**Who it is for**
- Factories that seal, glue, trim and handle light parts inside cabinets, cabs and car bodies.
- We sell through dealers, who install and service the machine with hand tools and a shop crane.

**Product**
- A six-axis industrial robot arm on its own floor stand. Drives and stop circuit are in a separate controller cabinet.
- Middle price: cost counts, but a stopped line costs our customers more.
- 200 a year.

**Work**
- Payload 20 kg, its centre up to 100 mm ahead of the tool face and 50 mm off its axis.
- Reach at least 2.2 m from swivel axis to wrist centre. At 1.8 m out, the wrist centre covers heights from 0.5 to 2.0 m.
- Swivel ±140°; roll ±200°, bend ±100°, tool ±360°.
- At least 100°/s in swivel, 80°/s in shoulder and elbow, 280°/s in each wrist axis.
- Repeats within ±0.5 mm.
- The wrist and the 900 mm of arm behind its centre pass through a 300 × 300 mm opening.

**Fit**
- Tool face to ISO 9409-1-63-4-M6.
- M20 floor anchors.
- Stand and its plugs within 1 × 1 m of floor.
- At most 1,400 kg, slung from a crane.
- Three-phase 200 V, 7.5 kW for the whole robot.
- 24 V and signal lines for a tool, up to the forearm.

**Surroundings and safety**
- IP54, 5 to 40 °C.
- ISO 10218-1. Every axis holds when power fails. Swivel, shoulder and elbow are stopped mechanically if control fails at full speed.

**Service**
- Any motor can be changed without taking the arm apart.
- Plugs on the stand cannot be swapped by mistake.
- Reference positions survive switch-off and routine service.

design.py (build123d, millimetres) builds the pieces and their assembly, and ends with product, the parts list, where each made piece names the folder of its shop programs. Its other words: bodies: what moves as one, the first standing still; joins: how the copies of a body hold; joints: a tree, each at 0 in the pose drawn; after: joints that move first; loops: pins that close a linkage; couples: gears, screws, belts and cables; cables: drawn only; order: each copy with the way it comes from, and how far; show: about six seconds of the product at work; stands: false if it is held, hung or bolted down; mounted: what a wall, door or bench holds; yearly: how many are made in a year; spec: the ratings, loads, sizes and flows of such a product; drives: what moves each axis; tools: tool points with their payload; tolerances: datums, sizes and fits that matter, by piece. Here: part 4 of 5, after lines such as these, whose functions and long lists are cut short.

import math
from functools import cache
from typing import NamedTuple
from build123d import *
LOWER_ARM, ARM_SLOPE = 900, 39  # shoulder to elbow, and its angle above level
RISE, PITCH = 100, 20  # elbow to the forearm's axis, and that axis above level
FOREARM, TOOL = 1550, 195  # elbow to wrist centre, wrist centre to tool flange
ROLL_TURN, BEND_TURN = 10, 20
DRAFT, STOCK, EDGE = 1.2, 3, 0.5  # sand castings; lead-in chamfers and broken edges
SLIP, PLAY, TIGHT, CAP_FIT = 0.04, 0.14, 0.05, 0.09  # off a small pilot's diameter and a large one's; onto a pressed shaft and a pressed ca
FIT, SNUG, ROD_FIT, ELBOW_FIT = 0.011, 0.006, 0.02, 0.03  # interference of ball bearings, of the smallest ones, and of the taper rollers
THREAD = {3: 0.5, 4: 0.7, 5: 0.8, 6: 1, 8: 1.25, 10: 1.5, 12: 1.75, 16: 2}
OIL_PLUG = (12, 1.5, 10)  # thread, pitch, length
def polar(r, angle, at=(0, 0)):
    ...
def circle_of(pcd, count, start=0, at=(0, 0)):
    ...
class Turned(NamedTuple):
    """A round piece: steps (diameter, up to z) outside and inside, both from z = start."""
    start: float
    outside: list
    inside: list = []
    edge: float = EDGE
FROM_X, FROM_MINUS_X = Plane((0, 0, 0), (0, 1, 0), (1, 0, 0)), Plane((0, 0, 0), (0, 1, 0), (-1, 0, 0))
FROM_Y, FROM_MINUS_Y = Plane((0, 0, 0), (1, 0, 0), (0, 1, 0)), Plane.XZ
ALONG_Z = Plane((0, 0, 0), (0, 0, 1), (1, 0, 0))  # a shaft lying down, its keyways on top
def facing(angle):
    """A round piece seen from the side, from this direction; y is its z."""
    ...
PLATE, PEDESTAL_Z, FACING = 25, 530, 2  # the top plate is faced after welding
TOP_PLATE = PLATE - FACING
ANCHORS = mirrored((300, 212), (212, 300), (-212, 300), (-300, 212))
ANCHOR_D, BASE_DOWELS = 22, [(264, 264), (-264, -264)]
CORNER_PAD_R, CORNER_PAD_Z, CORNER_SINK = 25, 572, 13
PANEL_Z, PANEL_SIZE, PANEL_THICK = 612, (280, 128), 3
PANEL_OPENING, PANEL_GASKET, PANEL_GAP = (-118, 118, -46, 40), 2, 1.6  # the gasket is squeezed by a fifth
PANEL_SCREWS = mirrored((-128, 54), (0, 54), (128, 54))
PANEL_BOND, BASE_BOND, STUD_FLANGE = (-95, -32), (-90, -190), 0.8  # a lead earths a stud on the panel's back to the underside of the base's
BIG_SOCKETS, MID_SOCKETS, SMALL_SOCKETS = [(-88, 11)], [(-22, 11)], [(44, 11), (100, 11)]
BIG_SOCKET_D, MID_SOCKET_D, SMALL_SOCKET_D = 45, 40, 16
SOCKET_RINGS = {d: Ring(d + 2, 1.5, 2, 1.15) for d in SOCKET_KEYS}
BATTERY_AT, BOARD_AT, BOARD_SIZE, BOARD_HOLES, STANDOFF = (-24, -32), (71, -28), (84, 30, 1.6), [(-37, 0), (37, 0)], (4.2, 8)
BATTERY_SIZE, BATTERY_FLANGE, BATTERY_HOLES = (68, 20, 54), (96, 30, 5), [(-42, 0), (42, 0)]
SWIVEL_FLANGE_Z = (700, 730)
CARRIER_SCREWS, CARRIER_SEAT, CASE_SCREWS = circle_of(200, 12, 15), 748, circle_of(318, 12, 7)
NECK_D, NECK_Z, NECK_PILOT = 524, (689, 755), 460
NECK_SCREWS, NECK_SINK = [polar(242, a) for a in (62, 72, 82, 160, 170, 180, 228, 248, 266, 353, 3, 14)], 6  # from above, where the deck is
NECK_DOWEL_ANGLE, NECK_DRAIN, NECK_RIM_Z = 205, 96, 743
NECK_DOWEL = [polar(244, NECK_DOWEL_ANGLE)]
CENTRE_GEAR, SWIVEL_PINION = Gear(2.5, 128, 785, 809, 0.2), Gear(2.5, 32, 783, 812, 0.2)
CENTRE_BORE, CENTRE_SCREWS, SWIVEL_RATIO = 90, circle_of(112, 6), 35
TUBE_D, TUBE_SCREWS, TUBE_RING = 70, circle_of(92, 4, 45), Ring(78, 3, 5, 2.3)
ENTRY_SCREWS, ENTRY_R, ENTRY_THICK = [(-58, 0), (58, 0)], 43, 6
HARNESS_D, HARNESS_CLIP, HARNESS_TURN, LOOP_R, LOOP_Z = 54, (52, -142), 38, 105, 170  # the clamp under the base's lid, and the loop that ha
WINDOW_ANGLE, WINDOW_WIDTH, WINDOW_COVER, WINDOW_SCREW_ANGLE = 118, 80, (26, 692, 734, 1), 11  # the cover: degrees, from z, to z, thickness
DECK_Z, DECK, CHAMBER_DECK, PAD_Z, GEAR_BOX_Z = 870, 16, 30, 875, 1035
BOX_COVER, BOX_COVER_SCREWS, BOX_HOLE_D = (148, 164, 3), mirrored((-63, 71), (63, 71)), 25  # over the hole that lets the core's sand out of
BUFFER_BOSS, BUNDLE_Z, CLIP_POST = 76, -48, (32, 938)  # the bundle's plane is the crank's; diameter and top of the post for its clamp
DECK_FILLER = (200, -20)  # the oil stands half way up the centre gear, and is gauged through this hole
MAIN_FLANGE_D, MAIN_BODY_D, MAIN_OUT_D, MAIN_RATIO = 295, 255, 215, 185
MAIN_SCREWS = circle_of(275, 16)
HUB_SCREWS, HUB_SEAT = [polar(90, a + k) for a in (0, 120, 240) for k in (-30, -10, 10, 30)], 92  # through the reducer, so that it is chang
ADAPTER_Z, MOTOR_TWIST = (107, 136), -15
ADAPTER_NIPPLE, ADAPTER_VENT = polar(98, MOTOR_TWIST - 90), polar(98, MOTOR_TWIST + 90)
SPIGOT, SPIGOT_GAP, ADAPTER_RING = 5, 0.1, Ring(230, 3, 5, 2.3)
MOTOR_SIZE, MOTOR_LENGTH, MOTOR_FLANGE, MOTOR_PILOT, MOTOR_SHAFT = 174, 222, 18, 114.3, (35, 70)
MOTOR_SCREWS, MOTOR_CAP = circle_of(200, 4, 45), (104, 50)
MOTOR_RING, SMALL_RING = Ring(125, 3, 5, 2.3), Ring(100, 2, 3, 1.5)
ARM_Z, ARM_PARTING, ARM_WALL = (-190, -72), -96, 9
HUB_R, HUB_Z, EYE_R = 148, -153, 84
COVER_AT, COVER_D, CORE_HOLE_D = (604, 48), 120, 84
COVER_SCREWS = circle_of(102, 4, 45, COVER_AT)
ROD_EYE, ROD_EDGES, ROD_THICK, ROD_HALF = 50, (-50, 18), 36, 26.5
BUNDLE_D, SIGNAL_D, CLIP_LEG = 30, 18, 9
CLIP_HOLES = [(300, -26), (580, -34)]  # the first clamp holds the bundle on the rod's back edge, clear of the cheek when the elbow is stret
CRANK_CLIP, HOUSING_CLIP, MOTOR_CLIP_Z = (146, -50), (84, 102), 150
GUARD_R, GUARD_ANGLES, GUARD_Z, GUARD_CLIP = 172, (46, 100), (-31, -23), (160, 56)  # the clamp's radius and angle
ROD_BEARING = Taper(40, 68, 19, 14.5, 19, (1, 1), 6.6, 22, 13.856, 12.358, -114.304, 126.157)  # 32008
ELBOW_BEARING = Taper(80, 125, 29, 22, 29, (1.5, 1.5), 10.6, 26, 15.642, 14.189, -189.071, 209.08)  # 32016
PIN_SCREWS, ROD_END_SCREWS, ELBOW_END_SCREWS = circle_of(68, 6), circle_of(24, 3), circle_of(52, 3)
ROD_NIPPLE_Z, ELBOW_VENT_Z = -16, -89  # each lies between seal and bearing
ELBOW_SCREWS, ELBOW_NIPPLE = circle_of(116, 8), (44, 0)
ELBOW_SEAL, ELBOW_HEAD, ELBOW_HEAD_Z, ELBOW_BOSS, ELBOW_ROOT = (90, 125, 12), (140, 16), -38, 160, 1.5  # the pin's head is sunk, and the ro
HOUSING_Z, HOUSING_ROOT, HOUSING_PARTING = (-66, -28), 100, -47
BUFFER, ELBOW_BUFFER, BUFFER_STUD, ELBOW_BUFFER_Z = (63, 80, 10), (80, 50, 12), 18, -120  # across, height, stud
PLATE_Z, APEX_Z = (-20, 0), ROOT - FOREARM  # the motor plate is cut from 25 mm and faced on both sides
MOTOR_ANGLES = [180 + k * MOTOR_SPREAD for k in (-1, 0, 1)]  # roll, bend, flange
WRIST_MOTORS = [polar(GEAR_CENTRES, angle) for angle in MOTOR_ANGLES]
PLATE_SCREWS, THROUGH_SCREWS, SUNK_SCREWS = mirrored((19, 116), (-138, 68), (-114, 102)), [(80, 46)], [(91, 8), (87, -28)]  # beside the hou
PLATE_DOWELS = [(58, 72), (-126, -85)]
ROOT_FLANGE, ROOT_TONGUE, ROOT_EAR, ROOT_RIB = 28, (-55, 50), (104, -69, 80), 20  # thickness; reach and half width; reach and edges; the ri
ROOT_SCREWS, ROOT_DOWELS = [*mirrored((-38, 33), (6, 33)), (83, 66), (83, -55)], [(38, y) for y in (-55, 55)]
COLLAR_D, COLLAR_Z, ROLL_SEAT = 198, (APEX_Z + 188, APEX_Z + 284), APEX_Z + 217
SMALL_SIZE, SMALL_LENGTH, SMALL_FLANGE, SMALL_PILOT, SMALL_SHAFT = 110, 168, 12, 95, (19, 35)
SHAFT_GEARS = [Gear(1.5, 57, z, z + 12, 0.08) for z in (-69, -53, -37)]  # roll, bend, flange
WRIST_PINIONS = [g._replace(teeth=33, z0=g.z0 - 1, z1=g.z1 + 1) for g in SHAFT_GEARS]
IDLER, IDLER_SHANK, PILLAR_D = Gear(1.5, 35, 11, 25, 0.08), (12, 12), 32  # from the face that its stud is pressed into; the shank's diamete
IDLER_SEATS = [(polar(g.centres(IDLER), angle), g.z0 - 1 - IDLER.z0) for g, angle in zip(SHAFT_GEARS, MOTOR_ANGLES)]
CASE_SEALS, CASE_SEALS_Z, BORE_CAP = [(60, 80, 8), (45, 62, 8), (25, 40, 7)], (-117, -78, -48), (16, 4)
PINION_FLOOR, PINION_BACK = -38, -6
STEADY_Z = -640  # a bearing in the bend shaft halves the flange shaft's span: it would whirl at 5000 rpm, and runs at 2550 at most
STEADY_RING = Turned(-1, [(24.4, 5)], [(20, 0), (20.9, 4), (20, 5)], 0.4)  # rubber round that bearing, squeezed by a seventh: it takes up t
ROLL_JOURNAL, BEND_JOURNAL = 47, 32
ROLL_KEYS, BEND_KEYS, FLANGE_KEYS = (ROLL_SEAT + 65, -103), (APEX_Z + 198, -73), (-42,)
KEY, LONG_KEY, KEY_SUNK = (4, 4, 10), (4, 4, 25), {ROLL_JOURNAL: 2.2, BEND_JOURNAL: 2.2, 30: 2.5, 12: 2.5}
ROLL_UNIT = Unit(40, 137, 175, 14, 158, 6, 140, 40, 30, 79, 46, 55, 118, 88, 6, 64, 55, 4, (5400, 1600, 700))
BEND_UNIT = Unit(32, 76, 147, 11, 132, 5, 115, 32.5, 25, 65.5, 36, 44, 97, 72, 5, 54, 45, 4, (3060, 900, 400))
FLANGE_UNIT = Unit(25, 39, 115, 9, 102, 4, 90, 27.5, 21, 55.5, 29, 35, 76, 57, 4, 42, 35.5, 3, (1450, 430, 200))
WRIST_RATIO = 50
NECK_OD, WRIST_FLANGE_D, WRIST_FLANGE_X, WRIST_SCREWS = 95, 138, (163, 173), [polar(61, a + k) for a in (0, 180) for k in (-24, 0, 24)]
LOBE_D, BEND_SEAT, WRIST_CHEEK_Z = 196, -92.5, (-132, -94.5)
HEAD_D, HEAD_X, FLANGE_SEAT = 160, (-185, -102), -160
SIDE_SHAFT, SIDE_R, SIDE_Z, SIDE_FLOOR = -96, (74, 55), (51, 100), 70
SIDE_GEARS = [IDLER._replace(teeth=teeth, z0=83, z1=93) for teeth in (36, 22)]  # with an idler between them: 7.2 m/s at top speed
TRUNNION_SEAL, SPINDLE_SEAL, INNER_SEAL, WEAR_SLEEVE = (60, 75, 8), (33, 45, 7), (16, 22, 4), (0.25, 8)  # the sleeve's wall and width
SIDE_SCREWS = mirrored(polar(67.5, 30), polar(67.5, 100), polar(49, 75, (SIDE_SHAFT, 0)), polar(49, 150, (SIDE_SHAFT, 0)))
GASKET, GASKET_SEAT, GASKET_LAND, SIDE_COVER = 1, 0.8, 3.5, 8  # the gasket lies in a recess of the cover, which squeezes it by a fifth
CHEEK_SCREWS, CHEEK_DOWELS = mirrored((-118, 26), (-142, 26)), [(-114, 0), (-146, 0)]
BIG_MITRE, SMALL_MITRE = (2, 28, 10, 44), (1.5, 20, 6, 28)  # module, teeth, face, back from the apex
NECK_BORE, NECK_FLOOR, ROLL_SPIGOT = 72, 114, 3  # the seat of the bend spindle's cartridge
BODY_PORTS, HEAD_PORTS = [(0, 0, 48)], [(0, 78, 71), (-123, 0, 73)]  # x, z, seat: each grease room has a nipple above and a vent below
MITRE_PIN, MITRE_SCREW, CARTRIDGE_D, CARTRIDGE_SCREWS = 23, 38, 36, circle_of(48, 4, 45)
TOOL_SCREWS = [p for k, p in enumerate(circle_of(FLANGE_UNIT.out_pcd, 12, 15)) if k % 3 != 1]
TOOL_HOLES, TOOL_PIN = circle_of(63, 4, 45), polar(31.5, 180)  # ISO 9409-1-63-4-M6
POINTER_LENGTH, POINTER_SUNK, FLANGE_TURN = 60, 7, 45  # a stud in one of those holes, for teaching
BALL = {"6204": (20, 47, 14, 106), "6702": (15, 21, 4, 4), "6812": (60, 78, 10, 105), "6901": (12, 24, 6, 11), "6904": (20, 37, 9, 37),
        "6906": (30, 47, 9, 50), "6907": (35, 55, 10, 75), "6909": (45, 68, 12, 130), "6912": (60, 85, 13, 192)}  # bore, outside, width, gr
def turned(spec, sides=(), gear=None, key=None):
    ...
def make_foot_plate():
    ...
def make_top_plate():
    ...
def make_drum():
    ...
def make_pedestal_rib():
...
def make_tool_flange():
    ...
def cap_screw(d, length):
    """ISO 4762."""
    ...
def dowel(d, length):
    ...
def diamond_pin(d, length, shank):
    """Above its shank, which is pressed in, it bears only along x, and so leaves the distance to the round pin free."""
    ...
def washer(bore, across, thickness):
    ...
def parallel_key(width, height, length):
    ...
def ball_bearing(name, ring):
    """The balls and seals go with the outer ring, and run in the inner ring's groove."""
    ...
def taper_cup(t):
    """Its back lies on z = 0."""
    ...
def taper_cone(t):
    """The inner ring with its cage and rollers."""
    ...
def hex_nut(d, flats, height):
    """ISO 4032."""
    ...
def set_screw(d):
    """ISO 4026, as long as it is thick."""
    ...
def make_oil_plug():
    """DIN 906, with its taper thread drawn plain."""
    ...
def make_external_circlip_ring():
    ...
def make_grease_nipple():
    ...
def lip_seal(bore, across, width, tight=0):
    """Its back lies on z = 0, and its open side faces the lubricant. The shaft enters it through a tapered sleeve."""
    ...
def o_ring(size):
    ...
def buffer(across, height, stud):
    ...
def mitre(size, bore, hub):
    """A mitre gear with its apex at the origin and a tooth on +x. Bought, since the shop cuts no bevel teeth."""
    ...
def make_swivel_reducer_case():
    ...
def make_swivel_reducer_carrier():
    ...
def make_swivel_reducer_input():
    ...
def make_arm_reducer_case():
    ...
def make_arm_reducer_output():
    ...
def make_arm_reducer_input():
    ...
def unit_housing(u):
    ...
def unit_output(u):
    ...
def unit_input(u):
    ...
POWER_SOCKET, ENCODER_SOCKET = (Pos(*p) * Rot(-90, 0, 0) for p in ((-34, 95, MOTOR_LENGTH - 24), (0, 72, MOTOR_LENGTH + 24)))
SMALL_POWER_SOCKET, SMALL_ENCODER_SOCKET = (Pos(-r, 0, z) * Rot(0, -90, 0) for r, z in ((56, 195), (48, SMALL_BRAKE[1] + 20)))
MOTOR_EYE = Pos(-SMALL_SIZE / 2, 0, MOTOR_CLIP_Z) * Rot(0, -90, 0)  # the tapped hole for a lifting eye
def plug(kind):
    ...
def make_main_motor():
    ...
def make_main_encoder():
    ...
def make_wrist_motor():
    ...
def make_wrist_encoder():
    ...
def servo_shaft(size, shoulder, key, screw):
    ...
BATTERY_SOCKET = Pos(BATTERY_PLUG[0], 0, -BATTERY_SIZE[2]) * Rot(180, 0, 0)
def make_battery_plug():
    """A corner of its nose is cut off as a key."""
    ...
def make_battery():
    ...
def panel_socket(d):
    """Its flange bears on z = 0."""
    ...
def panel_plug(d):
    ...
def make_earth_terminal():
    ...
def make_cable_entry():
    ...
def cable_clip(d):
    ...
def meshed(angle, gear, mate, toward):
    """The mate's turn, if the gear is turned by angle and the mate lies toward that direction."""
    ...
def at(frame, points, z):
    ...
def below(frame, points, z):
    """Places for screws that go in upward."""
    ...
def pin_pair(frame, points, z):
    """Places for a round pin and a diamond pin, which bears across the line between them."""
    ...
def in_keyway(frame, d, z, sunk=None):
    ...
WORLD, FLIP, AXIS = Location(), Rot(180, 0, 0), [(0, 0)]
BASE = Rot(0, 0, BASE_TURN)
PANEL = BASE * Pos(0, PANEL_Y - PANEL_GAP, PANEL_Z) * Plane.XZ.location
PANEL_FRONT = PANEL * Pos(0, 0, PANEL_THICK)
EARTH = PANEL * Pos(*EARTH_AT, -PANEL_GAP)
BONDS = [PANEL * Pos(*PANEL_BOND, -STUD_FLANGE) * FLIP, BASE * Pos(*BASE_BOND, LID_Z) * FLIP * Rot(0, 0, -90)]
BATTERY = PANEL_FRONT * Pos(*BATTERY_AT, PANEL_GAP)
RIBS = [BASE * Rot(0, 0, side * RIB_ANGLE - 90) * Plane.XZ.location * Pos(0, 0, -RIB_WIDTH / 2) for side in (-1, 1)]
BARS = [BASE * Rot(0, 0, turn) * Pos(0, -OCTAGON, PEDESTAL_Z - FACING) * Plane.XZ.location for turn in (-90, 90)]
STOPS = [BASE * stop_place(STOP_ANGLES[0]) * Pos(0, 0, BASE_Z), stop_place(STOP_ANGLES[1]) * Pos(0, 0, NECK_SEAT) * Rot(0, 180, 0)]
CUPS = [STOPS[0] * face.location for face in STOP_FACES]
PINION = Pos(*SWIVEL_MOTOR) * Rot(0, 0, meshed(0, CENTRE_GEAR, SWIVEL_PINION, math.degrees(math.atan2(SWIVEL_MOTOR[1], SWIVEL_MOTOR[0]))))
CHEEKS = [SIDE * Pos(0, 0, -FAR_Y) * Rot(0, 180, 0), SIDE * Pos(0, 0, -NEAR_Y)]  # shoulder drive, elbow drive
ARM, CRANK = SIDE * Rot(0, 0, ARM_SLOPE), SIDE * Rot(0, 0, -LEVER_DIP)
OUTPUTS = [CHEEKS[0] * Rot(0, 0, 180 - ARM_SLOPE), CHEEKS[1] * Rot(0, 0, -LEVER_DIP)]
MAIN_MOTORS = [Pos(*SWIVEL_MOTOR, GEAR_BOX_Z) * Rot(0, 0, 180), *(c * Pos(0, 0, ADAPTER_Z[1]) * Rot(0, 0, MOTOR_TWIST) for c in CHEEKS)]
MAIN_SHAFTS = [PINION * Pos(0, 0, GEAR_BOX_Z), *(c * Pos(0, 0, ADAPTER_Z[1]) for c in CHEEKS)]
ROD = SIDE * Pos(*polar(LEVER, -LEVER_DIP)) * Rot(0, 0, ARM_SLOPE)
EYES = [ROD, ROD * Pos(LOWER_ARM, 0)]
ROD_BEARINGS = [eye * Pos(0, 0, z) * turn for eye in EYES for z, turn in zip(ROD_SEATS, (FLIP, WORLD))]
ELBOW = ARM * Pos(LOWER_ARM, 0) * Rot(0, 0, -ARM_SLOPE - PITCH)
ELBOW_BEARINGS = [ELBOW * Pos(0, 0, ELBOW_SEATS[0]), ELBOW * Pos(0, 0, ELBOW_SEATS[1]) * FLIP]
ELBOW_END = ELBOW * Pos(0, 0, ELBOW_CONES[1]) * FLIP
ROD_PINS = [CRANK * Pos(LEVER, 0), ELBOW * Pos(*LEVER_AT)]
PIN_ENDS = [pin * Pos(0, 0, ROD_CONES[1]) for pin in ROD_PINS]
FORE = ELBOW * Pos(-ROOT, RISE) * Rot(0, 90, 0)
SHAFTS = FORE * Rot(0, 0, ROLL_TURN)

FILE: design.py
SMALL_MOTORS = at(FORE, WRIST_MOTORS, PLATE_Z[1])
PLUG_PLACES = {kind: [m * big for m in MAIN_MOTORS] + [m * small for m in SMALL_MOTORS]
               for kind, big, small in (("power", POWER_SOCKET, SMALL_POWER_SOCKET), ("encoder", ENCODER_SOCKET, SMALL_ENCODER_SOCKET))}

IDLER_TURNS = [meshed(ROLL_TURN, SHAFT_GEARS[0], IDLER, angle) for angle in MOTOR_ANGLES]
PINION_PLACES = [motor * Rot(0, 0, meshed(turn, IDLER, WRIST_PINIONS[0], angle)) for motor, turn, angle in zip(SMALL_MOTORS, IDLER_TURNS, MOTOR_ANGLES)]
ROLL = FORE * Pos(0, 0, ROLL_SEAT) * Rot(0, 180, 0)
ROLL_OUT = ROLL * Rot(0, 0, -ROLL_TURN)
COUPLING = SHAFTS * Pos(0, 0, ROLL_SEAT - ROLL_UNIT.in_z)
APEX = SHAFTS * Pos(0, 0, APEX_Z)
WRIST = ELBOW * Pos(-FOREARM, RISE) * Rot(ROLL_TURN, 0, 0)
TILT = WRIST * Rot(0, 0, BEND_TURN)
BEND = WRIST * Pos(0, 0, BEND_SEAT) * FLIP
BEND_DRIVE = WRIST * FLIP * Rot(0, 0, 180 / BIG_MITRE[1])
HEAD_SIDE = TILT * Pos(SIDE_SHAFT, 0)
SIDE_IDLER_TURN = meshed(180 / SMALL_MITRE[1] - BEND_TURN, SIDE_GEARS[0], IDLER, 180)
SIDE_TURNS = 180 / SMALL_MITRE[1], meshed(SIDE_IDLER_TURN, IDLER, SIDE_GEARS[1], 180)
IDLERS = [*(FORE * Pos(*place, z) * Rot(0, 0, turn) for (place, z), turn in zip(IDLER_SEATS, IDLER_TURNS)), TILT * Pos(*SIDE_IDLER_AT, SIDE_FLOOR) * Rot(0, 0, SIDE_IDLER_TURN)]
IDLER_BEARINGS = [idler * Pos(0, 0, z) for idler in IDLERS for z in IDLER_BEARINGS_Z]
SIDE_SHAFTS = [WRIST * Rot(0, 0, SIDE_TURNS[0]), HEAD_SIDE * Rot(0, 0, SIDE_TURNS[1])]
FLANGE_DRIVE = HEAD_SIDE * Plane((0, 0, 0), (0, 0, 1), (-1, 0, 0)).location * Rot(0, 0, SIDE_TURNS[0] - SIDE_TURNS[1] + 180)
NOSE = TILT * Pos(FLANGE_SEAT, 0) * FROM_MINUS_X.location
HAND = NOSE * Rot(0, 0, FLANGE_TURN)
POINTER = HAND * Pos(*TOOL_HOLES[1], TOOL_FACE)
SMALL_MITRES = [APEX, *SIDE_SHAFTS, FLANGE_DRIVE]
SMALL_BEARINGS = [APEX * Pos(0, 0, MITRE_BACK), *(s * Pos(0, 0, z) for s in SIDE_SHAFTS for z in (MITRE_BACK, SIDE_FLOOR))]
GEAR_BEARINGS = [FORE * Pos(0, 0, z) for z in (FLANGE_GEAR.start, PLATE_Z[0])]
KEYS = [in_keyway(APEX, 30, MITRE_SCREW), in_keyway(BEND_DRIVE, 30, BEND_HUB_KEY), *(in_keyway(s, 12, SIDE_KEY_Z) for s in SIDE_SHAFTS)]
LONG_KEYS = [in_keyway(SHAFTS, d, z) for d, places in ((ROLL_JOURNAL, ROLL_KEYS), (BEND_JOURNAL, BEND_KEYS), (12, FLANGE_KEYS)) for z in places]
BOARD = PANEL * Pos(*BOARD_AT, PANEL_THICK - STANDOFF[1]) * Rot(0, 180, 0)
WRIST_PORTS = {side: [frame * Pos(x, side * seat, z) * Rot(-90 * side, 0, 0) for frame, ports in ((WRIST, BODY_PORTS), (TILT, HEAD_PORTS)) for x, z, seat in ports] for side in (1, -1)}
# The made gears are finish-hobbed to ISO 1328 grade 6, from steel that comes hardened and tempered to 30 HRC, so that no quench distorts their flanks; at peak torque
# these bear 520 MPa at most, of the 700 that they endure. The shop grinds no teeth
# The swivel's gears (11.7 m/s) and those of the forearm run in oil, ISO VG 150, and each room has a plug to fill it and one to drain it.
OIL_PORTS = [Pos(*DECK_FILLER, DECK_Z), facing(NECK_DRAIN).location * Pos(0, NECK_RIM_Z, NECK_D / 2 - 0.5), *(FORE * port for port in CASE_PORTS)]
# The grease rooms: two arm reducers, elbow, two rod eyes, and three in the wrist. Each one's vent is opened while grease, NLGI 00, is pumped in.
NIPPLES = [*(c * Pos(*ADAPTER_NIPPLE, ADAPTER_Z[1]) for c in CHEEKS), ELBOW * FLIP * Pos(*ELBOW_NIPPLE, ELBOW_CAP.outside[-1][1]), *at(ROD * FROM_Y.location, ROD_NIPPLES, ROD_RIM), *WRIST_PORTS[1]]
VENTS = [*(c * Pos(*ADAPTER_VENT, ADAPTER_Z[1]) for c in CHEEKS), ARM * FROM_X.location * Pos(0, ELBOW_VENT_Z, LOWER_ARM + EYE_R - 0.5),
         *(eye * Pos(0, 0, ROD_CAP_TOP) for eye in EYES), *WRIST_PORTS[-1]]
BUFFERS = [top.location for top in (*POST_TOPS, REAR_STOP)]
CLIPS = [Pos(*DECK_CLIP, CLIP_POST[1]) * Rot(0, 0, 180), CRANK * Pos(*CRANK_CLIP, GUARD_Z[1]) * Rot(0, 0, -55),
         *(place * Rot(0, 0, turn) for place, turn in zip(at(ROD, CLIP_HOLES, ROD_THICK / 2), (180, 0))), SMALL_MOTORS[1] * MOTOR_EYE * Rot(0, 0, 131)]
GUARD_CLAMP = CRANK * Pos(*polar(*GUARD_CLIP), GUARD_Z[0]) * Rot(0, 0, GUARD_CLIP[1] - 90) * FLIP
HARNESS_CLAMP = BASE * Pos(*HARNESS_CLIP, LID_Z) * Rot(0, 0, HARNESS_TURN) * FLIP
SIGNAL_CLIP = ELBOW * Pos(*HOUSING_CLIP, HOUSING_Z[1] - 1) * Rot(0, 0, -68)
LARGE_DOWELS, LARGE_DIAMONDS = zip(pin_pair(WORLD, DECK_DOWELS[:2], PAD_Z - 16), pin_pair(WORLD, DECK_DOWELS[2:], PAD_Z - 16), pin_pair(BASE, BASE_DOWELS, PEDESTAL_Z - 16))
(_, *DOWELS), DIAMONDS = zip(pin_pair(WORLD, AXIS + NECK_DOWEL, NECK_Z[1] - 14), pin_pair(FORE * FLIP, ROOT_DOWELS, -14), pin_pair(FORE, PLATE_DOWELS, PLATE_Z[0] - 14))  # the neck has its pilot
WRIST_DOWEL, WRIST_DIAMOND = pin_pair(TILT * FLIP, CHEEK_DOWELS, -WRIST_CHEEK_Z[1] - 11)

SCREWS = {  # ISO 4762, class 12.9, set with thread lock: size, length, places
    "Base screw": (16, 50, at(BASE, ANCHORS, CORNER_PAD_Z - CORNER_SINK)),
    "Carrier screw": (12, 90, at(BASE, CARRIER_SCREWS, CARRIER_SEAT)),
    "Tube screw": (5, 16, below(BASE, TUBE_SCREWS, TUBE_FOOT - 8)),
    "Stop screw": (12, 30, below(BASE, BASE_STOP, LID_Z) + at(WORLD, NECK_STOP, NECK_Z[1] + 4)),
    "Cup screw": (6, 12, [cup * Pos(0, 0, CUP_FLOOR) for cup in CUPS]),
    "Window screw": (5, 8, [side.location * Pos(0, WINDOW_SCREW_Z, NECK_D / 2 + WINDOW_COVER[3]) for side in WINDOW_SCREWS]),
    "Panel screw": (6, 12, at(PANEL_FRONT, PANEL_SCREWS, 0)),
    "Earth screw": (6, 12, [EARTH * Pos(0, 0, 1), BONDS[1] * Pos(0, 0, 1)]),
    "Board screw": (3, 6, at(BOARD, BOARD_HOLES, BOARD_SIZE[2])),
    "Battery screw": (4, 12, at(BATTERY, BATTERY_HOLES, BATTERY_FLANGE[2])),
    "Case screw": (12, 45, at(WORLD, CASE_SCREWS, NECK_Z[1] + 4)),
    "Centre gear screw": (8, 35, at(WORLD, CENTRE_SCREWS, CENTRE_GEAR.z1)),
    "Neck screw": (12, 130, at(WORLD, NECK_SCREWS, DECK_Z - NECK_SINK)),
    "Box cover screw": (5, 10, at(BOX_FACE.location, BOX_COVER_SCREWS, BOX_COVER[2])),
    "Entry screw": (5, 12, at(WORLD, ENTRY_SCREWS, DECK_Z + ENTRY_THICK)),
    "Cheek screw": (16, 60, below(WORLD, DECK_SCREWS, DECK_SEAT)),
    "Adapter screw": (10, 70, [p for c in CHEEKS for p in at(c, MAIN_SCREWS, ADAPTER_Z[1])]),
    "Motor screw": (12, 30, [p for m in MAIN_MOTORS for p in at(m, MOTOR_SCREWS, MOTOR_FLANGE)]),
    "Input screw": (10, 50, [p for c in CHEEKS for p in below(c, AXIS, 28)]),
    "Hub screw": (12, 110, [p for output in OUTPUTS for p in at(output, HUB_SCREWS, HUB_SEAT)]),
    "Arm cover screw": (5, 10, at(ARM, COVER_SCREWS, ARM_Z[1] - 3)),
    "Rod pin screw": (8, 20, [p for pin in ROD_PINS for p in below(pin, PIN_SCREWS, ROD_PIN.start + 8)]),
    "Rod end screw": (6, 20, [p for end in PIN_ENDS for p in at(end, ROD_END_SCREWS, RETAINER_THICK)]),
    "Clip screw": (6, 12, [c * Pos(0, 0, 2) for c in (*CLIPS, SIGNAL_CLIP, HARNESS_CLAMP)]),
    "Guard screw": (6, 10, [GUARD_CLAMP * Pos(0, 0, 2)]),
    "Elbow pin screw": (10, 30, at(ELBOW, ELBOW_SCREWS, ELBOW_PIN_TOP - 10)),
    "Elbow end screw": (10, 30, at(ELBOW_END, ELBOW_END_SCREWS, ELBOW_RETAINER_THICK)),
    "Root screw": (12, 45, at(FORE, ROOT_SCREWS, ROOT_FLANGE)),
    "Through screw": (10, 70, at(FORE, THROUGH_SCREWS, ROOT_FLANGE)),
    "Sunk screw": (10, 30, at(FORE, SUNK_SCREWS, PLATE_Z[1] - 10.5)),
    "Forearm screw": (10, 40, at(FORE, PLATE_SCREWS, PLATE_Z[1])),
    "Wrist motor screw": (6, 25, at(FORE, WRIST_MOTOR_SCREWS, PLATE_Z[1] + SMALL_FLANGE)),
    "Pinion screw": (8, 20, below(FORE, WRIST_MOTORS, PINION_FLOOR - 4)),
    "Coupling screw": (4, 35, at(COUPLING, circle_of(ROLL_UNIT.in_pcd, 6, 30), COUPLING_LENGTH)),
    "Collar screw": (6, 35, at(ROLL, circle_of(ROLL_UNIT.pcd, 12), COLLAR_END - 7)),
    "Roll flange screw": (6, 16, at(ROLL_OUT, circle_of(ROLL_UNIT.out_pcd, 12), ROLL_FACE - 7)),
    "Wrist screw": (6, 20, below(WRIST * FROM_X.location, WRIST_SCREWS, WRIST_FLANGE_X[0])),
    "Bend unit screw": (5, 20, at(BEND, circle_of(BEND_UNIT.pcd, 12), BEND_UNIT.flange)),
    "Bend hub screw": (4, 8, below(BEND_DRIVE, circle_of(BEND_UNIT.in_pcd, 6, 30), BIG_MITRE[3] + 5)),
    "Bend output screw": (5, 16, below(TILT, circle_of(BEND_UNIT.out_pcd, 12), WRIST_CHEEK_Z[0] + 5.5)),
    "Wrist cheek screw": (8, 35, below(TILT, CHEEK_SCREWS, WRIST_CHEEK_Z[0] + 20.5)),
    "Cartridge screw": (4, 16, [p for f in (WRIST, HEAD_SIDE) for p in at(f, CARTRIDGE_SCREWS, CARTRIDGE_END)]),
    "Side gear screw": (5, 10, [s * Pos(0, 0, SIDE_GEARS[0].z1 + 1.2) for s in SIDE_SHAFTS]),
    "Wrist cover screw": (4, 12, at(TILT, SIDE_SCREWS, SIDE_Z[1] + SIDE_COVER - 4.5)),
    "Flange hub screw": (3, 6, below(FLANGE_DRIVE, circle_of(FLANGE_UNIT.in_pcd, 6, 30), MITRE_BACK)),
    "Head cap screw": (4, 30, at(NOSE, circle_of(FLANGE_UNIT.pcd, 12, 15), HEAD_END - 4.5)),
    "Tool flange screw": (4, 12, at(HAND, TOOL_SCREWS, TOOL_FACE - 7.5)),
}


def copies(piece, places):
    return [place * piece for place in places]


def screws(name):
    d, length, places = SCREWS[name]
    return copies(cap_screw(d, length), places)


if __name__ == "__main__":
    assembly = Compound(children=[
        BASE * make_foot_plate(),  # Foot plate-1
        BASE * Pos(0, 0, PLATE) * make_drum(),  # Drum-1
        BASE * Pos(0, 0, PEDESTAL_Z - TOP_PLATE) * make_top_plate(),  # Top plate-1
        *copies(make_pedestal_rib(), RIBS),  # Pedestal rib
        *copies(make_side_bar(), BARS),  # Side bar
        BASE * make_base(),  # Base-1
        PANEL * Pos(0, 0, -(PANEL_GAP + PANEL_GASKET) / 2) * make_panel_gasket(),  # Panel gasket-1
        PANEL * make_connector_panel(),  # Connector panel-1
        *copies(panel_socket(BIG_SOCKET_D), at(PANEL_FRONT, BIG_SOCKETS, 0)),  # Main socket
        *copies(o_ring(SOCKET_RINGS[BIG_SOCKET_D]), at(PANEL_FRONT, BIG_SOCKETS, SOCKET_RINGS[BIG_SOCKET_D].depth / 2)),  # Main socket O-ring
        *copies(washer(BIG_SOCKET_D, BIG_SOCKET_D + 8, 6), below(PANEL, BIG_SOCKETS, 0)),  # Main socket nut
        *copies(panel_plug(BIG_SOCKET_D), at(PANEL_FRONT, BIG_SOCKETS, 0)),  # Main plug
        *copies(panel_socket(MID_SOCKET_D), at(PANEL_FRONT, MID_SOCKETS, 0)),  # Signal socket
        *copies(o_ring(SOCKET_RINGS[MID_SOCKET_D]), at(PANEL_FRONT, MID_SOCKETS, SOCKET_RINGS[MID_SOCKET_D].depth / 2)),  # Signal socket O-ring
        *copies(washer(MID_SOCKET_D, MID_SOCKET_D + 8, 6), below(PANEL, MID_SOCKETS, 0)),  # Signal socket nut
        *copies(panel_plug(MID_SOCKET_D), at(PANEL_FRONT, MID_SOCKETS, 0)),  # Signal plug
        *copies(panel_socket(SMALL_SOCKET_D), at(PANEL_FRONT, SMALL_SOCKETS, 0)),  # User socket
        *copies(o_ring(SOCKET_RINGS[SMALL_SOCKET_D]), at(PANEL_FRONT, SMALL_SOCKETS, SOCKET_RINGS[SMALL_SOCKET_D].depth / 2)),  # User socket O-ring
        *copies(washer(SMALL_SOCKET_D, SMALL_SOCKET_D + 8, 5), below(PANEL, SMALL_SOCKETS, 0)),  # User socket nut
        *copies(panel_plug(SMALL_SOCKET_D), at(PANEL_FRONT, SMALL_SOCKETS, 0)),  # User plug
        BATTERY * make_battery(),  # Encoder battery-1
        BATTERY * BATTERY_SOCKET * make_battery_plug(),  # Battery plug-1
        BATTERY * Pos(0, 0, -(PANEL_GAP + PANEL_GASKET) / 2) * make_battery_gasket(),  # Battery gasket-1
        *copies(washer(3, *STANDOFF), below(PANEL, STANDOFFS, PANEL_THICK)),  # Standoff
        *copies(make_earth_terminal(), [EARTH, *BONDS]),  # Earth terminal
        BONDS[0] * turned(Turned(-STUD_FLANGE, [(13, 0), (6, 12)], edge=0.2)),  # Earth stud-1
        BONDS[0] * Pos(0, 0, 1) * hex_nut(6, 10, 5.2),  # Earth nut-1
        BOARD * make_battery_board(),  # Battery board-1
        BASE * make_cable_tube(),  # Cable tube-1
        Pos(0, 0, TUBE_FOOT + TUBE_RING.depth / 2) * o_ring(TUBE_RING),  # Tube O-ring-1
        *copies(make_stop_block(), STOPS),  # Stop block
        *copies(make_crush_cup(), CUPS),  # Crush cup
        WORLD * make_swivel_reducer_case(),  # Swivel reducer case-1
        BASE * make_swivel_reducer_carrier(),  # Swivel reducer carrier-1
        WORLD * make_swivel_reducer_input(),  # Swivel reducer input-1
        WORLD * make_neck(),  # Neck-1
        WORLD * make_window_cover(),  # Window cover-1
        WORLD * make_turntable(),  # Turntable-1
        Pos(0, 0, SEAL_Z + 10) * FLIP * lip_seal(TUBE_D, 90, 10),  # Tube seal-1
        WORLD * make_centre_gear(),  # Centre gear-1
        PINION * make_pinion_shaft(),  # Pinion shaft-1
        in_keyway(PINION, 30, PINION_KEY_Z, 4) * parallel_key(*PINION_KEY),  # Pinion key-1
        PINION * ALONG_Z.location * Pos(MOTOR_END + 20, 0, 26.5) * set_screw(6),  # Set screw-1
        PINION * make_swivel_pinion(),  # Swivel pinion-1
        PINION * Pos(0, 0, PINION_FOOT) * ball_bearing("6204", "outer"),  # Pinion bearing outer-1
        PINION * Pos(0, 0, PINION_FOOT) * ball_bearing("6204", "inner"),  # Pinion bearing inner-1
        *copies(buffer(*BUFFER), BUFFERS),  # Buffer
        *copies(make_grease_nipple(), NIPPLES),  # Grease nipple
        *copies(set_screw(8), VENTS),  # Vent plug
        *copies(make_oil_plug(), OIL_PORTS),  # Oil plug
        Pos(0, 0, DECK_Z) * make_cable_entry(),  # Cable entry-1
        HARNESS_CLAMP * cable_clip(HARNESS_D),  # Harness clamp-1
        BOX_FACE.location * make_box_cover(),  # Box cover-1
        *copies(make_main_motor(), MAIN_MOTORS),  # Main motor
        *copies(make_main_encoder(), MAIN_MOTORS),  # Main encoder
        *copies(servo_shaft(MOTOR_SHAFT, 10, (10, 20.5), 10), MAIN_SHAFTS),  # Main motor shaft
        *copies(o_ring(MOTOR_RING), [m * Pos(0, 0, -MOTOR_RING.depth / 2) for m in MAIN_MOTORS]),  # Motor O-ring
        *copies(make_cheek(), CHEEKS),  # Cheek
        *copies(dowel(12, 30), LARGE_DOWELS),  # Large dowel
        *copies(diamond_pin(12, 30, 16), LARGE_DIAMONDS),  # Large diamond pin
        *copies(make_arm_reducer_case(), CHEEKS),  # Arm reducer case
        *copies(make_arm_reducer_output(), OUTPUTS),  # Arm reducer output
        *copies(make_arm_reducer_input(), CHEEKS),  # Arm reducer input
        *copies(make_motor_adapter(), CHEEKS),  # Motor adapter
        *copies(o_ring(ADAPTER_RING), [c * Pos(0, 0, ADAPTER_Z[0] + SPIGOT + ADAPTER_RING.depth / 2) for c in CHEEKS]),  # Adapter O-ring
        ARM * make_lower_arm(),  # Lower arm-1
        ARM * Pos(*COVER_AT, ARM_Z[1] - 6) * make_arm_cover(),  # Arm cover-1
        CRANK * make_crank(),  # Crank-1
        ROD * make_push_rod(),  # Push rod-1
        *copies(make_rod_pin(), ROD_PINS),  # Rod pin
        *copies(taper_cup(ROD_BEARING), ROD_BEARINGS),  # Rod bearing cup
        *copies(taper_cone(ROD_BEARING), ROD_BEARINGS),  # Rod bearing cone
        *copies(lip_seal(*ROD_SEAL), [eye * Pos(0, 0, -ROD_HALF) for eye in EYES]),  # Rod seal
        *copies(make_rod_spacer(), ROD_PINS),  # Rod spacer
        *copies(make_rod_retainer(), PIN_ENDS),  # Rod retainer
        *copies(make_rod_cap(), EYES),  # Rod cap
        *copies(cable_clip(BUNDLE_D), [*CLIPS, GUARD_CLAMP]),  # Cable clip
        SIGNAL_CLIP * cable_clip(SIGNAL_D),  # Small cable clip-1
        ELBOW * make_elbow_housing(),  # Elbow housing-1
        *copies(buffer(*ELBOW_BUFFER), [ELBOW * seat.location for seat in ELBOW_BUFFER_SEATS]),  # Elbow buffer
        ELBOW * make_elbow_pin(),  # Elbow pin-1
        *copies(taper_cup(ELBOW_BEARING), ELBOW_BEARINGS),  # Elbow bearing cup
        *copies(taper_cone(ELBOW_BEARING), ELBOW_BEARINGS),  # Elbow bearing cone
        ELBOW * Pos(0, 0, ARM_Z[1] - EDGE) * FLIP * lip_seal(*ELBOW_SEAL),  # Elbow seal-1
        ELBOW * make_elbow_spacer(),  # Elbow spacer-1
        ELBOW_END * make_elbow_retainer(),  # Elbow retainer-1
        ELBOW * FLIP * make_elbow_cap(),  # Elbow cap-1
        FORE * make_motor_plate(),  # Motor plate-1
        *copies(dowel(10, 24), DOWELS),  # Dowel
        *copies(diamond_pin(10, 24, 14), DIAMONDS),  # Diamond pin
        FORE * make_forearm(),  # Forearm-1
        *copies(make_wrist_motor(), SMALL_MOTORS),  # Wrist motor
        *copies(make_wrist_encoder(), SMALL_MOTORS),  # Wrist encoder
        *copies(o_ring(SMALL_RING), at(FORE, WRIST_MOTORS, PLATE_Z[1] - SMALL_RING.depth / 2)),  # Wrist motor O-ring
        *copies(servo_shaft(SMALL_SHAFT, 6, (6, 12), 8), [p * Pos(0, 0, PLATE_Z[1]) for p in PINION_PLACES]),  # Wrist motor shaft
        *copies(plug("power"), PLUG_PLACES["power"]),  # Power plug
        *copies(plug("encoder"), PLUG_PLACES["encoder"]),  # Encoder plug
        PINION_PLACES[0] * make_roll_pinion(),  # Roll pinion-1
        PINION_PLACES[1] * make_bend_pinion(),  # Bend pinion-1
        PINION_PLACES[2] * make_flange_pinion(),  # Flange pinion-1
        *copies(washer(8.4, 23, 4), at(FORE, WRIST_MOTORS, PINION_FLOOR - 4)),  # Pinion washer
        *copies(make_idler(), IDLERS),  # Idler
        *copies(make_idler_stud(), IDLERS),  # Idler stud
        *copies(ball_bearing("6901", "outer"), IDLER_BEARINGS),  # Idler bearing outer
        *copies(ball_bearing("6901", "inner"), IDLER_BEARINGS),  # Idler bearing inner
        *copies(make_external_circlip_ring(), [idler * Pos(0, 0, IDLER.z1) for idler in IDLERS]),  # Idler circlip
        FORE * Pos(0, 0, CASE_SEALS_Z[0]) * lip_seal(*CASE_SEALS[0]),  # Roll gear seal-1
        FORE * Pos(0, 0, CASE_SEALS_Z[1]) * lip_seal(*CASE_SEALS[1], CAP_FIT),  # Bend gear seal-1
        FORE * Pos(0, 0, CASE_SEALS_Z[2]) * lip_seal(*CASE_SEALS[2], CAP_FIT),  # Flange gear seal-1
        FORE * Pos(0, 0, FLANGE_GEAR.inside[0][1]) * turned(Turned(0, [(BORE_CAP[0] + CAP_FIT, BORE_CAP[1])], [(BORE_CAP[0] - 3, 2.5), (0, BORE_CAP[1])])),  # Bore cap-1
        SHAFTS * make_roll_gear(),  # Roll gear-1
        SHAFTS * make_bend_gear(),  # Bend gear-1
        SHAFTS * make_flange_gear(),  # Flange gear-1
        FORE * Pos(0, 0, ROLL_BEARING_Z) * ball_bearing("6912", "outer"),  # Roll gear bearing outer-1
        FORE * Pos(0, 0, ROLL_BEARING_Z) * ball_bearing("6912", "inner"),  # Roll gear bearing inner-1
        FORE * Pos(0, 0, SHAFT_GEARS[0].z0) * ball_bearing("6909", "outer"),  # Bend gear bearing outer-1

        FORE * Pos(0, 0, SHAFT_GEARS[0].z0) * ball_bearing("6909", "inner"),  # Bend gear bearing inner-1
        *copies(ball_bearing("6904", "outer"), GEAR_BEARINGS),  # Flange gear bearing outer
        *copies(ball_bearing("6904", "inner"), GEAR_BEARINGS),  # Flange gear bearing inner
        SHAFTS * make_roll_shaft(),  # Roll shaft-1
        SHAFTS * make_bend_shaft(),  # Bend shaft-1
        SHAFTS * make_flange_shaft(),  # Flange shaft-1
        FORE * Pos(0, 0, STEADY_Z) * ball_bearing("6702", "outer"),  # Steady bearing outer-1
        FORE * Pos(0, 0, STEADY_Z) * ball_bearing("6702", "inner"),  # Steady bearing inner-1
        FORE * Pos(0, 0, STEADY_Z) * turned(STEADY_RING),  # Steady ring-1
        *copies(parallel_key(*LONG_KEY), LONG_KEYS),  # Long key
        *copies(parallel_key(*KEY), KEYS),  # Key
        COUPLING * make_roll_coupling(),  # Roll coupling-1
        ROLL * unit_housing(ROLL_UNIT),  # Roll reducer housing-1
        ROLL_OUT * unit_output(ROLL_UNIT),  # Roll reducer output-1
        ROLL_OUT * unit_input(ROLL_UNIT),  # Roll reducer input-1
        ROLL * make_collar_cap(),  # Collar cap-1
        ROLL_OUT * make_roll_flange(),  # Roll flange-1
        WRIST * make_wrist_body(),  # Wrist body-1
        APEX * make_neck_cartridge(),  # Neck cartridge-1
        *copies(make_neck_shim(), [APEX * Pos(0, 0, x) for x in (NECK_FLOOR, NECK_END)]),  # Neck shim
        APEX * make_bend_spindle(),  # Bend spindle-1
        APEX * Pos(0, 0, SPINDLE_SEAL_X) * FLIP * lip_seal(*SPINDLE_SEAL),  # Spindle seal-1
        APEX * Pos(0, 0, INNER_SEAL_X) * FLIP * lip_seal(*INNER_SEAL),  # Flange shaft seal-1
        APEX * Pos(0, 0, NOSE_BEARING_X) * ball_bearing("6906", "outer"),  # Nose bearing outer-1
        APEX * Pos(0, 0, NOSE_BEARING_X) * ball_bearing("6906", "inner"),  # Nose bearing inner-1
        APEX * Pos(0, 0, NECK_BEARING_X) * ball_bearing("6907", "outer"),  # Neck bearing outer-1
        APEX * Pos(0, 0, NECK_BEARING_X) * ball_bearing("6907", "inner"),  # Neck bearing inner-1
        *copies(mitre(BIG_MITRE, 30, 40), [APEX, BEND_DRIVE]),  # Large mitre gear
        *copies(set_screw(5), [m * ALONG_Z.location * Pos(MITRE_SCREW, 0, SLIP / 2 - 20) * FLIP for m in (APEX, BEND_DRIVE)]),  # Mitre screw
        *copies(mitre(SMALL_MITRE, 12, 22), SMALL_MITRES),  # Small mitre gear
        *copies(dowel(3, 20), [m * ALONG_Z.location * Pos(MITRE_PIN, 0, -10) for m in SMALL_MITRES]),  # Mitre pin
        *copies(ball_bearing("6901", "outer"), SMALL_BEARINGS),  # Mitre bearing outer
        *copies(ball_bearing("6901", "inner"), SMALL_BEARINGS),  # Mitre bearing inner
        BEND_DRIVE * make_bend_hub(),  # Bend hub-1
        BEND * unit_housing(BEND_UNIT),  # Bend reducer housing-1
        BEND * Rot(0, 0, -BEND_TURN) * unit_output(BEND_UNIT),  # Bend reducer output-1
        BEND_DRIVE * Pos(0, 0, -BEND_SEAT) * unit_input(BEND_UNIT),  # Bend reducer input-1
        TILT * make_wrist_head(),  # Wrist head-1
        TILT * make_wrist_cheek(),  # Wrist cheek-1
        WRIST_DOWEL * dowel(6, 20),  # Wrist dowel-1
        WRIST_DIAMOND * diamond_pin(6, 20, 11),  # Wrist diamond pin-1
        WRIST * Pos(0, 0, TRUNNION_Z) * ball_bearing("6812", "outer"),  # Trunnion bearing outer-1
        WRIST * Pos(0, 0, TRUNNION_Z) * ball_bearing("6812", "inner"),  # Trunnion bearing inner-1
        WRIST * Pos(0, 0, TRUNNION_SEAL_Z) * washer(TRUNNION_SEAL[0] + FIT - CAP_FIT, TRUNNION_SEAL[0] + 2 * WEAR_SLEEVE[0], WEAR_SLEEVE[1]),  # Wear sleeve-1
        WRIST * Pos(0, 0, TRUNNION_SEAL_Z) * lip_seal(TRUNNION_SEAL[0] + 2 * WEAR_SLEEVE[0], *TRUNNION_SEAL[1:]),  # Trunnion seal-1
        *copies(make_bevel_cartridge(), [WRIST, HEAD_SIDE]),  # Bevel cartridge
        *copies(make_cartridge_shim(), [f * Pos(0, 0, SIDE_FLOOR) for f in (WRIST, HEAD_SIDE)]),  # Cartridge shim
        *copies(make_bevel_shaft(), SIDE_SHAFTS),  # Bevel shaft
        SIDE_SHAFTS[0] * make_large_side_gear(),  # Large side gear-1
        SIDE_SHAFTS[1] * make_small_side_gear(),  # Small side gear-1
        *copies(washer(5.3, 15, 1.2), [s * Pos(0, 0, SIDE_GEARS[0].z1) for s in SIDE_SHAFTS]),  # Side gear washer
        TILT * Pos(0, 0, SIDE_Z[1]) * make_wrist_gasket(),  # Wrist gasket-1
        TILT * Pos(0, 0, SIDE_Z[1]) * make_wrist_cover(),  # Wrist cover-1
        FLANGE_DRIVE * make_flange_hub(),  # Flange hub-1
        NOSE * Rot(0, 0, 15) * unit_housing(FLANGE_UNIT),  # Flange reducer housing-1
        HAND * Rot(0, 0, 15) * unit_output(FLANGE_UNIT),  # Flange reducer output-1
        FLANGE_DRIVE * Pos(0, 0, SIDE_SHAFT - FLANGE_SEAT) * unit_input(FLANGE_UNIT),  # Flange reducer input-1
        NOSE * make_head_cap(),  # Head cap-1
        HAND * make_tool_flange(),  # Tool flange-1
        POINTER * Pos(0, 0, -POINTER_SUNK) * dowel(6, POINTER_LENGTH),  # Pointer stud-1
        POINTER * hex_nut(6, 10, 5.2),  # Pointer nut-1
        *screws("Base screw"),  # Base screw
        *screws("Carrier screw"),  # Carrier screw
        *screws("Tube screw"),  # Tube screw
        *screws("Stop screw"),  # Stop screw
        *screws("Cup screw"),  # Cup screw
        *screws("Window screw"),  # Window screw
        *screws("Panel screw"),  # Panel screw
        *screws("Earth screw"),  # Earth screw
        *screws("Board screw"),  # Board screw
        *screws("Battery screw"),  # Battery screw
        *screws("Case screw"),  # Case screw
        *screws("Centre gear screw"),  # Centre gear screw
        *screws("Neck screw"),  # Neck screw
        *screws("Box cover screw"),  # Box cover screw
        *screws("Entry screw"),  # Entry screw
        *screws("Cheek screw"),  # Cheek screw
        *screws("Adapter screw"),  # Adapter screw
        *screws("Motor screw"),  # Motor screw
        *screws("Input screw"),  # Input screw
        *screws("Hub screw"),  # Hub screw
        *screws("Arm cover screw"),  # Arm cover screw
        *screws("Rod pin screw"),  # Rod pin screw
        *screws("Rod end screw"),  # Rod end screw
        *screws("Clip screw"),  # Clip screw
        *screws("Guard screw"),  # Guard screw
        *screws("Elbow pin screw"),  # Elbow pin screw
        *screws("Elbow end screw"),  # Elbow end screw
        *screws("Root screw"),  # Root screw
        *screws("Through screw"),  # Through screw
        *screws("Sunk screw"),  # Sunk screw
        *screws("Forearm screw"),  # Forearm screw
        *screws("Wrist motor screw"),  # Wrist motor screw
        *screws("Pinion screw"),  # Pinion screw
        *screws("Coupling screw"),  # Coupling screw
        *screws("Collar screw"),  # Collar screw
        *screws("Roll flange screw"),  # Roll flange screw
        *screws("Wrist screw"),  # Wrist screw
        *screws("Bend unit screw"),  # Bend unit screw
        *screws("Bend hub screw"),  # Bend hub screw
        *screws("Bend output screw"),  # Bend output screw
        *screws("Wrist cheek screw"),  # Wrist cheek screw
        *screws("Cartridge screw"),  # Cartridge screw
        *screws("Side gear screw"),  # Side gear screw
        *screws("Wrist cover screw"),  # Wrist cover screw
        *screws("Flange hub screw"),  # Flange hub screw
        *screws("Head cap screw"),  # Head cap screw
        *screws("Tool flange screw"),  # Tool flange screw
    ])


# ================================================================ the product
def n(name, *numbers):
    """Names of copies: all of a screw's, the first, the numbered ones, or a range."""
    numbers = numbers or (range(1, len(SCREWS[name][2]) + 1) if name in SCREWS else [1])
    return [f"{name}-{k}" for number in numbers for k in (number if isinstance(number, range) else [number])]


def each(*names):
    return [copy for name in names for copy in ([name] if name[-1].isdigit() else n(name))]


def run(name, first, last):
    return n(name, range(first, last + 1))


def spot(frame, x=0, y=0, z=0):
    return [round(v, 3) for v in (frame * Pos(x, y, z)).position]


def way(frame, x=0, y=0, z=1):
    return [round(v, 6) for v in ((frame * Pos(x, y, z)).position - frame.position).normalized()]


def put(what, frame=None, travel=60, side=1):
    names = each(what) if isinstance(what, str) and what[0] != "@" else [what] if isinstance(what, str) else what
    return {"put": names, "from": way(frame, z=side), "travel": travel} if frame else {"put": names}


def group(name, *steps):
    return {"group": name, "steps": list(steps)}


def rings(name, k=1, parts=("outer", "inner")):
    return [f"{name} {part}-{k}" for part in parts]


def greasing(*rooms):
    return n("Grease nipple", *rooms) + n("Vent plug", *rooms)


def stud_parts(*numbers):
    return [copy for k in numbers for copy in (f"Idler stud-{k}", f"Idler circlip-{k}", *n("Idler bearing inner", 2 * k - 1, 2 * k))]


def pin_parts(k):
    return [f"Rod {part}-{k}" for part in ("pin", "spacer", "retainer")] + run("Rod pin screw", 6 * k - 5, 6 * k) + run("Rod end screw", 3 * k - 2, 3 * k) + n("Rod bearing cone", 2 * k - 1, 2 * k)


def made(name, material, finish):
    return {name: {"folder": name.lower().replace(" ", "_"), "material": material, "finish": finish}}


def bought(name, grams, finish="bright steel", material="alloy steel", threads=()):
    return {"bought": name, "material": material, "finish": finish, "grams": grams, **({"threads": list(threads)} if threads else {})}


def tapped(d, points, z0, z1, male=False, pitch=None):
    return [{"male": male, "d": d, "pitch": pitch or THREAD[d], "from": [x, y, z0], "to": [x, y, z1]} for x, y in points]


def bearing_pieces(name, number, kind="-2RS"):
    bore, across, width, grams = BALL[number]
    sold = f"ball bearing {number}{kind}, {bore} x {across} x {width}"
    return {f"{name} {ring}": bought(sold, round(grams * share), material="bearing steel 100Cr6") for ring, share in (("outer", 0.75), ("inner", 0.25))}


def taper_pieces(name, number, size, grams):
    sold = f"taper roller bearing {number}, {size[0]} x {size[1]} x {size[2]}"
    return {f"{name} {ring}": bought(sold, round(grams * share), material="bearing steel 100Cr6") for ring, share in (("cup", 0.35), ("cone", 0.65))}


def unit_pieces(name, u):
    sold = f"strain wave reducer, size {u.size}, hollow, with output pilot, {WRIST_RATIO} to 1, {u.torque} N m, bore {u.bore}"
    return {f"{name} housing": bought(sold, u.grams[0], "grey steel"),
            f"{name} output": bought(sold, u.grams[1], threads=tapped(u.out_screw, circle_of(u.out_pcd, 12), u.out_z, u.out_z - 2 * u.out_screw)),
            f"{name} input": bought(sold, u.grams[2], threads=tapped(u.in_screw, circle_of(u.in_pcd, 6, 30), u.in_z, u.in_z + 5))}


def hinge(name, on, moves, frame, limits=None, side=1):
    return {"name": name, "type": "hinge", "on": on, "moves": moves, "at": spot(frame), "axis": way(frame, z=side), **({"range": limits} if limits else {})}


def rotor(name, on, frame):
    return hinge(name, on, name, frame)


def couple(follows, drive, ratio, follower, driver, unit=False):
    return {"follows": follows, "drive": drive, "ratio": ratio, "between": each(follower, driver), **({"unit": True} if unit else {})}


def drive(joint, motor, k, rated, peak, speed, also=None):
    return {"joint": joint, "by": [f"{motor} motor-{k}", f"{motor} motor shaft-{k}"], "rated": rated, "peak": peak, "speed": speed, "brake": True, **({"with": also} if also else {})}


def pressed(*pairs):
    return [[*each(a, b), "press"] for a, b in pairs]


def seated(name, k, housing, shaft):
    return pressed(*zip(rings(name, k), (housing, shaft)))


def bored(*points):
    """Seats that are bored to IT7 about their drawn size."""
    return {"features": [{"at": list(p), "size": "JS7"} for p in points]}


def cable(d, finish, *stations):
    """A cable through stations (body, point); at each it heads between its neighbours."""
    points = [Vector(p) for _, p in stations]
    legs = [(b - a).normalized() for a, b in zip(points, points[1:])]
    headings = [(a + b).normalized() for a, b in zip(legs[:1] + legs, legs + legs[-1:])]
    return {"d": d, "finish": finish, "through": [[body, p, [round(v, 4) for v in h]] for (body, p), h in zip(stations, headings)]}


def via(body, frame, *points):
    return [(body, spot(frame, *p)) for p in points]


def lead(body, place, length, straight=12):
    """The straight bit where a cable leaves a plug or gland."""
    return via(body, place, (0, 0, length), (0, 0, length + straight))


RED, BLACK, STEEL, TAPER = "#e3261b paint", "black paint", "bright steel", ("cup", "cone")
IRON, DUCTILE, CAST_ALU, ALU, MILD, C45, ALLOY = "cast iron", "ductile iron", "aluminium A356", "aluminium 6061-T6", "mild steel S235", "steel C45", "alloy steel 42CrMo4"
MADE = [
    (MILD, RED, ["Foot plate", "Drum", "Top plate", "Pedestal rib", "Side bar", "Connector panel", "Arm cover", "Box cover"]),
    ("steel DC01", BLACK, ["Window cover"]),
    ("aluminium 6061-T4", "bright aluminium", ["Crush cup"]),
    (IRON, RED, ["Base", "Motor adapter"]),
    (IRON, BLACK, ["Neck"]),
    (DUCTILE, RED, ["Turntable", "Cheek", "Lower arm", "Crank", "Push rod", "Elbow housing"]),
    (CAST_ALU, RED, ["Forearm", "Wrist body", "Wrist head", "Wrist cheek"]),
    (ALU, RED, ["Rod cap", "Elbow cap", "Collar cap", "Head cap", "Wrist cover"]),
    (C45, RED, ["Roll flange"]),
    ("structural steel S355", RED, ["Motor plate"]),
    (C45, STEEL, ["Cable tube", "Pinion shaft", "Roll shaft", "Bend shaft", "Bend spindle", "Roll coupling", "Bend hub", "Flange hub", "Bevel cartridge", "Rod spacer", "Elbow spacer"]),
    (C45, "blackened steel", ["Stop block", "Tool flange"]),
    (ALLOY, RED, ["Elbow pin"]),
    (ALLOY, STEEL, ["Rod pin", "Rod retainer", "Elbow retainer", "Flange shaft", "Bevel shaft", "Idler stud"]),
    (ALLOY, STEEL, ["Centre gear", "Swivel pinion", "Roll gear", "Bend gear", "Flange gear", "Roll pinion", "Bend pinion", "Flange pinion", "Large side gear", "Small side gear", "Idler"]),
    ("FR4", "green", ["Battery board"]),
    (ALU, "bright aluminium", ["Neck cartridge"]),
    ("rubber NBR", "black rubber", ["Wrist gasket", "Panel gasket", "Battery gasket"]),
    ("steel DC01", STEEL, ["Cartridge shim", "Neck shim"]),
]
MAIN_MOTOR = "AC servo motor 174 mm flange, 200 V, 3.8 kW, 18 N m, up to 3000 rpm, with shaft oil seal, 24 V brake 35 N m and absolute encoder"
WRIST_MOTOR = "AC servo motor 110 mm flange, 200 V, 0.9 kW, 3 N m, up to 5000 rpm, with shaft oil seal, 24 V brake 4 N m and absolute encoder"
SWIVEL_REDUCER = f"cycloidal reducer, hollow, 347 mm, through-bolted carrier, {SWIVEL_RATIO} to 1, 1960 N m, main bearing 8800 N m"
ARM_REDUCER = f"cycloidal reducer, {MAIN_FLANGE_D} mm, through-bolted output, {MAIN_RATIO} to 1, 3700 N m, main bearing 7000 N m"

PIECES = {
    **{key: value for material, finish, names in MADE for name in names for key, value in made(name, material, finish).items()},
    **{name: {"bought": f"ISO4762 M{d}x{length}"} for name, (d, length, _) in SCREWS.items()},
    "Main motor": bought(MAIN_MOTOR, 25400, BLACK),
    "Main encoder": bought(MAIN_MOTOR, 500, "#d8202e plastic", "PBT-GF30"),
    "Main motor shaft": bought(MAIN_MOTOR, 1100, threads=tapped(10, AXIS, -MOTOR_SHAFT[1], 24 - MOTOR_SHAFT[1])),
    "Wrist motor": bought(WRIST_MOTOR, 6100, BLACK, threads=[{"male": False, "d": 6, "pitch": THREAD[6], "from": spot(MOTOR_EYE), "to": spot(MOTOR_EYE, z=-12)}]),
    "Wrist encoder": bought(WRIST_MOTOR, 300, "#6e1620 plastic", "PBT-GF30"),
    "Wrist motor shaft": bought(WRIST_MOTOR, 300, threads=tapped(8, AXIS, -SMALL_SHAFT[1], 19.2 - SMALL_SHAFT[1])),
    "Swivel reducer case": bought(SWIVEL_REDUCER, 20000, "blackened steel", threads=tapped(12, CASE_SCREWS, SWIVEL_FLANGE_Z[1], SWIVEL_FLANGE_Z[1] - 24)),
    "Swivel reducer carrier": bought(SWIVEL_REDUCER, 30000),
    "Swivel reducer input": bought(SWIVEL_REDUCER, 2800, threads=tapped(8, CENTRE_SCREWS, CENTRE_GEAR.z0, CENTRE_GEAR.z0 - 13)),
    "Arm reducer case": bought(ARM_REDUCER, 15000, "blackened steel"),
    "Arm reducer output": bought(ARM_REDUCER, 26000),
    "Arm reducer input": bought(ARM_REDUCER, 900),
    **unit_pieces("Roll reducer", ROLL_UNIT), **unit_pieces("Bend reducer", BEND_UNIT), **unit_pieces("Flange reducer", FLANGE_UNIT),
    **bearing_pieces("Pinion bearing", "6204"), **bearing_pieces("Roll gear bearing", "6912", " C3, open"), **bearing_pieces("Bend gear bearing", "6909", ", open"),
    **bearing_pieces("Flange gear bearing", "6904"), **bearing_pieces("Steady bearing", "6702"), **bearing_pieces("Nose bearing", "6906", ", open"), **bearing_pieces("Neck bearing", "6907"),
    **bearing_pieces("Mitre bearing", "6901"), **bearing_pieces("Idler bearing", "6901", ", open"), **bearing_pieces("Trunnion bearing", "6812", " C3, open"),
    **taper_pieces("Rod bearing", 32008, ROD_BEARING, 280), **taper_pieces("Elbow bearing", 32016, ELBOW_BEARING, 1270),
    "Large mitre gear": bought("mitre gear, module 2, 28 teeth, hardened, bored to order 30 with keyway and set screw hole", 170,
                               threads=[{"male": False, "d": 5, "pitch": THREAD[5], "from": [-20, 0, MITRE_SCREW], "to": [-15, 0, MITRE_SCREW]}]),
    "Small mitre gear": bought("stock mitre gear, module 1.5, 20 teeth, hardened, bored to order 12 with pin hole", 40),
    "Tube seal": bought("rotary shaft seal 70 x 90 x 10, type A, nbr", 40, "black rubber", "rubber NBR"),
    "Elbow seal": bought("rotary shaft seal 90 x 125 x 12, type A, nbr", 120, "black rubber", "rubber NBR"),
    **{f"{name} seal": bought("rotary shaft seal {} x {} x {}, type A, fkm".format(*size), grams, "black rubber", "rubber FKM")
       for name, size, grams in zip(("Roll gear", "Bend gear", "Flange gear", "Spindle", "Flange shaft"), (*CASE_SEALS, SPINDLE_SEAL, INNER_SEAL), (39, 25, 12, 11, 2))},
    "Trunnion seal": bought("rotary shaft seal 60 x 75 x 8, type AS, nbr", 28, "black rubber", "rubber NBR"),
    "Wear sleeve": bought("thin shaft wear sleeve 60 x 8, hardened and ground", 3, material="stainless steel 420"),
    "Bore cap": bought("rubber-covered end cap seal 16 x 4, nbr", 2, "black rubber", "rubber NBR"),
    "Idler circlip": bought("shaft circlip DIN 471 12 x 1, groove 11.5 x 1.1", 0.5, "blackened steel", "spring steel"),
    "Oil plug": bought("taper screw plug DIN906 M12x1.5, steel, hexagon socket 6", 6.9, "blackened steel", MILD, tapped(OIL_PLUG[0], AXIS, 0, -OIL_PLUG[2], True, OIL_PLUG[1])),
    "Steady ring": bought("rubber damping ring for a 21 x 4 bearing, 24.4 outside, nbr 80", 1, "black rubber", "rubber NBR"),
    "Earth stud": bought("earthing weld stud with 13 mm flange, M6 x 12, copper-plated", 3, "copper", MILD, tapped(6, AXIS, 0, 12, True)),
    "Rod seal": bought("rotary shaft seal 48 x 68 x 8, type A, nbr", 25, "black rubber", "rubber NBR"),
    **{f"{name} O-ring": {"bought": f"ORING {size.bore}x{size.cord}"}
       for name, size in (("Motor", MOTOR_RING), ("Wrist motor", SMALL_RING), ("Adapter", ADAPTER_RING), ("Tube", TUBE_RING), *zip(("Main socket", "Signal socket", "User socket"), SOCKET_RINGS.values()))},
    **{name: bought(f"polyurethane buffer {across} x {height}, 95 Shore A, with M{stud} stud", grams, "black rubber", "TPU", tapped(stud, AXIS, 0, -BUFFER_STUD, True))
       for name, (across, height, stud), grams in (("Buffer", BUFFER, 320), ("Elbow buffer", ELBOW_BUFFER, 330))},
    "Pinion key": bought("parallel key DIN6885 A 8 x 7 x 25, steel C45", 10, material=C45),
    "Key": bought("parallel key DIN6885 A 4 x 4 x 10, steel C45", 1.2, material=C45),
    "Long key": bought("parallel key DIN6885 A 4 x 4 x 25, steel C45", 3, material=C45),
    "Pinion washer": bought("thick hardened washer DIN 6340 M8, 8.4 x 23 x 4", 11),
    "Side gear washer": bought("large washer ISO 7093 M5", 1.5),
    "Large dowel": {"bought": "ISO2338 12x30"}, "Dowel": {"bought": "ISO2338 10x24"}, "Wrist dowel": {"bought": "ISO2338 6x20"}, "Mitre pin": {"bought": "ISO2338 3x20"},
    **{name: bought(f"hardened diamond locating pin {size}, ground, shank p6, head g6", grams) for name, size, grams in (("Large diamond pin", "12 x 30", 20), ("Diamond pin", "10 x 24", 12), ("Wrist diamond pin", "6 x 20", 3.5))},
    "Pointer stud": bought(f"stud bolt DIN 976 M6 x {POINTER_LENGTH}", 11, "zinc steel", MILD, tapped(6, AXIS, POINTER_LENGTH, 0, True)),
    "Pointer nut": {"bought": "ISO4032 M6"},
    "Main socket": bought("circular panel socket, shell 45, 37 male contacts, earth contact on the shell, one key, 500 V 23 A, 46 A peak", 170, "nickel", "zinc", tapped(BIG_SOCKET_D, AXIS, 0, -16, True, 1.5)),
    "Main socket nut": bought("ring nut for panel socket M45 x 1.5", 30, "nickel", "brass", tapped(BIG_SOCKET_D, AXIS, 0, 6, pitch=1.5)),
    "Main plug": bought("circular cable plug, shell 45, 37 female contacts, one key, 500 V 23 A, 46 A peak", 260, "nickel", "zinc"),
    "Signal socket": bought("circular panel socket, shell 40, 35 female contacts, screened, three keys, 60 V 5 A", 130, "nickel", "zinc", tapped(MID_SOCKET_D, AXIS, 0, -16, True, 1.5)),
    "Signal socket nut": bought("ring nut for panel socket M40 x 1.5", 27, "nickel", "brass", tapped(MID_SOCKET_D, AXIS, 0, 6, pitch=1.5)),
    "Signal plug": bought("circular cable plug, shell 40, 35 male contacts, screened, three keys, 60 V 5 A", 190, "nickel", "zinc"),
    "Battery plug": bought("two-way battery plug, keyed, with friction latch, 30 V 2 A", 2, "black plastic", "PA6"),
    "User socket": bought("circular panel socket, shell 16, keyed, 60 V 4 A", 25, "nickel", "zinc", tapped(SMALL_SOCKET_D, AXIS, 0, -11, True, 1)),
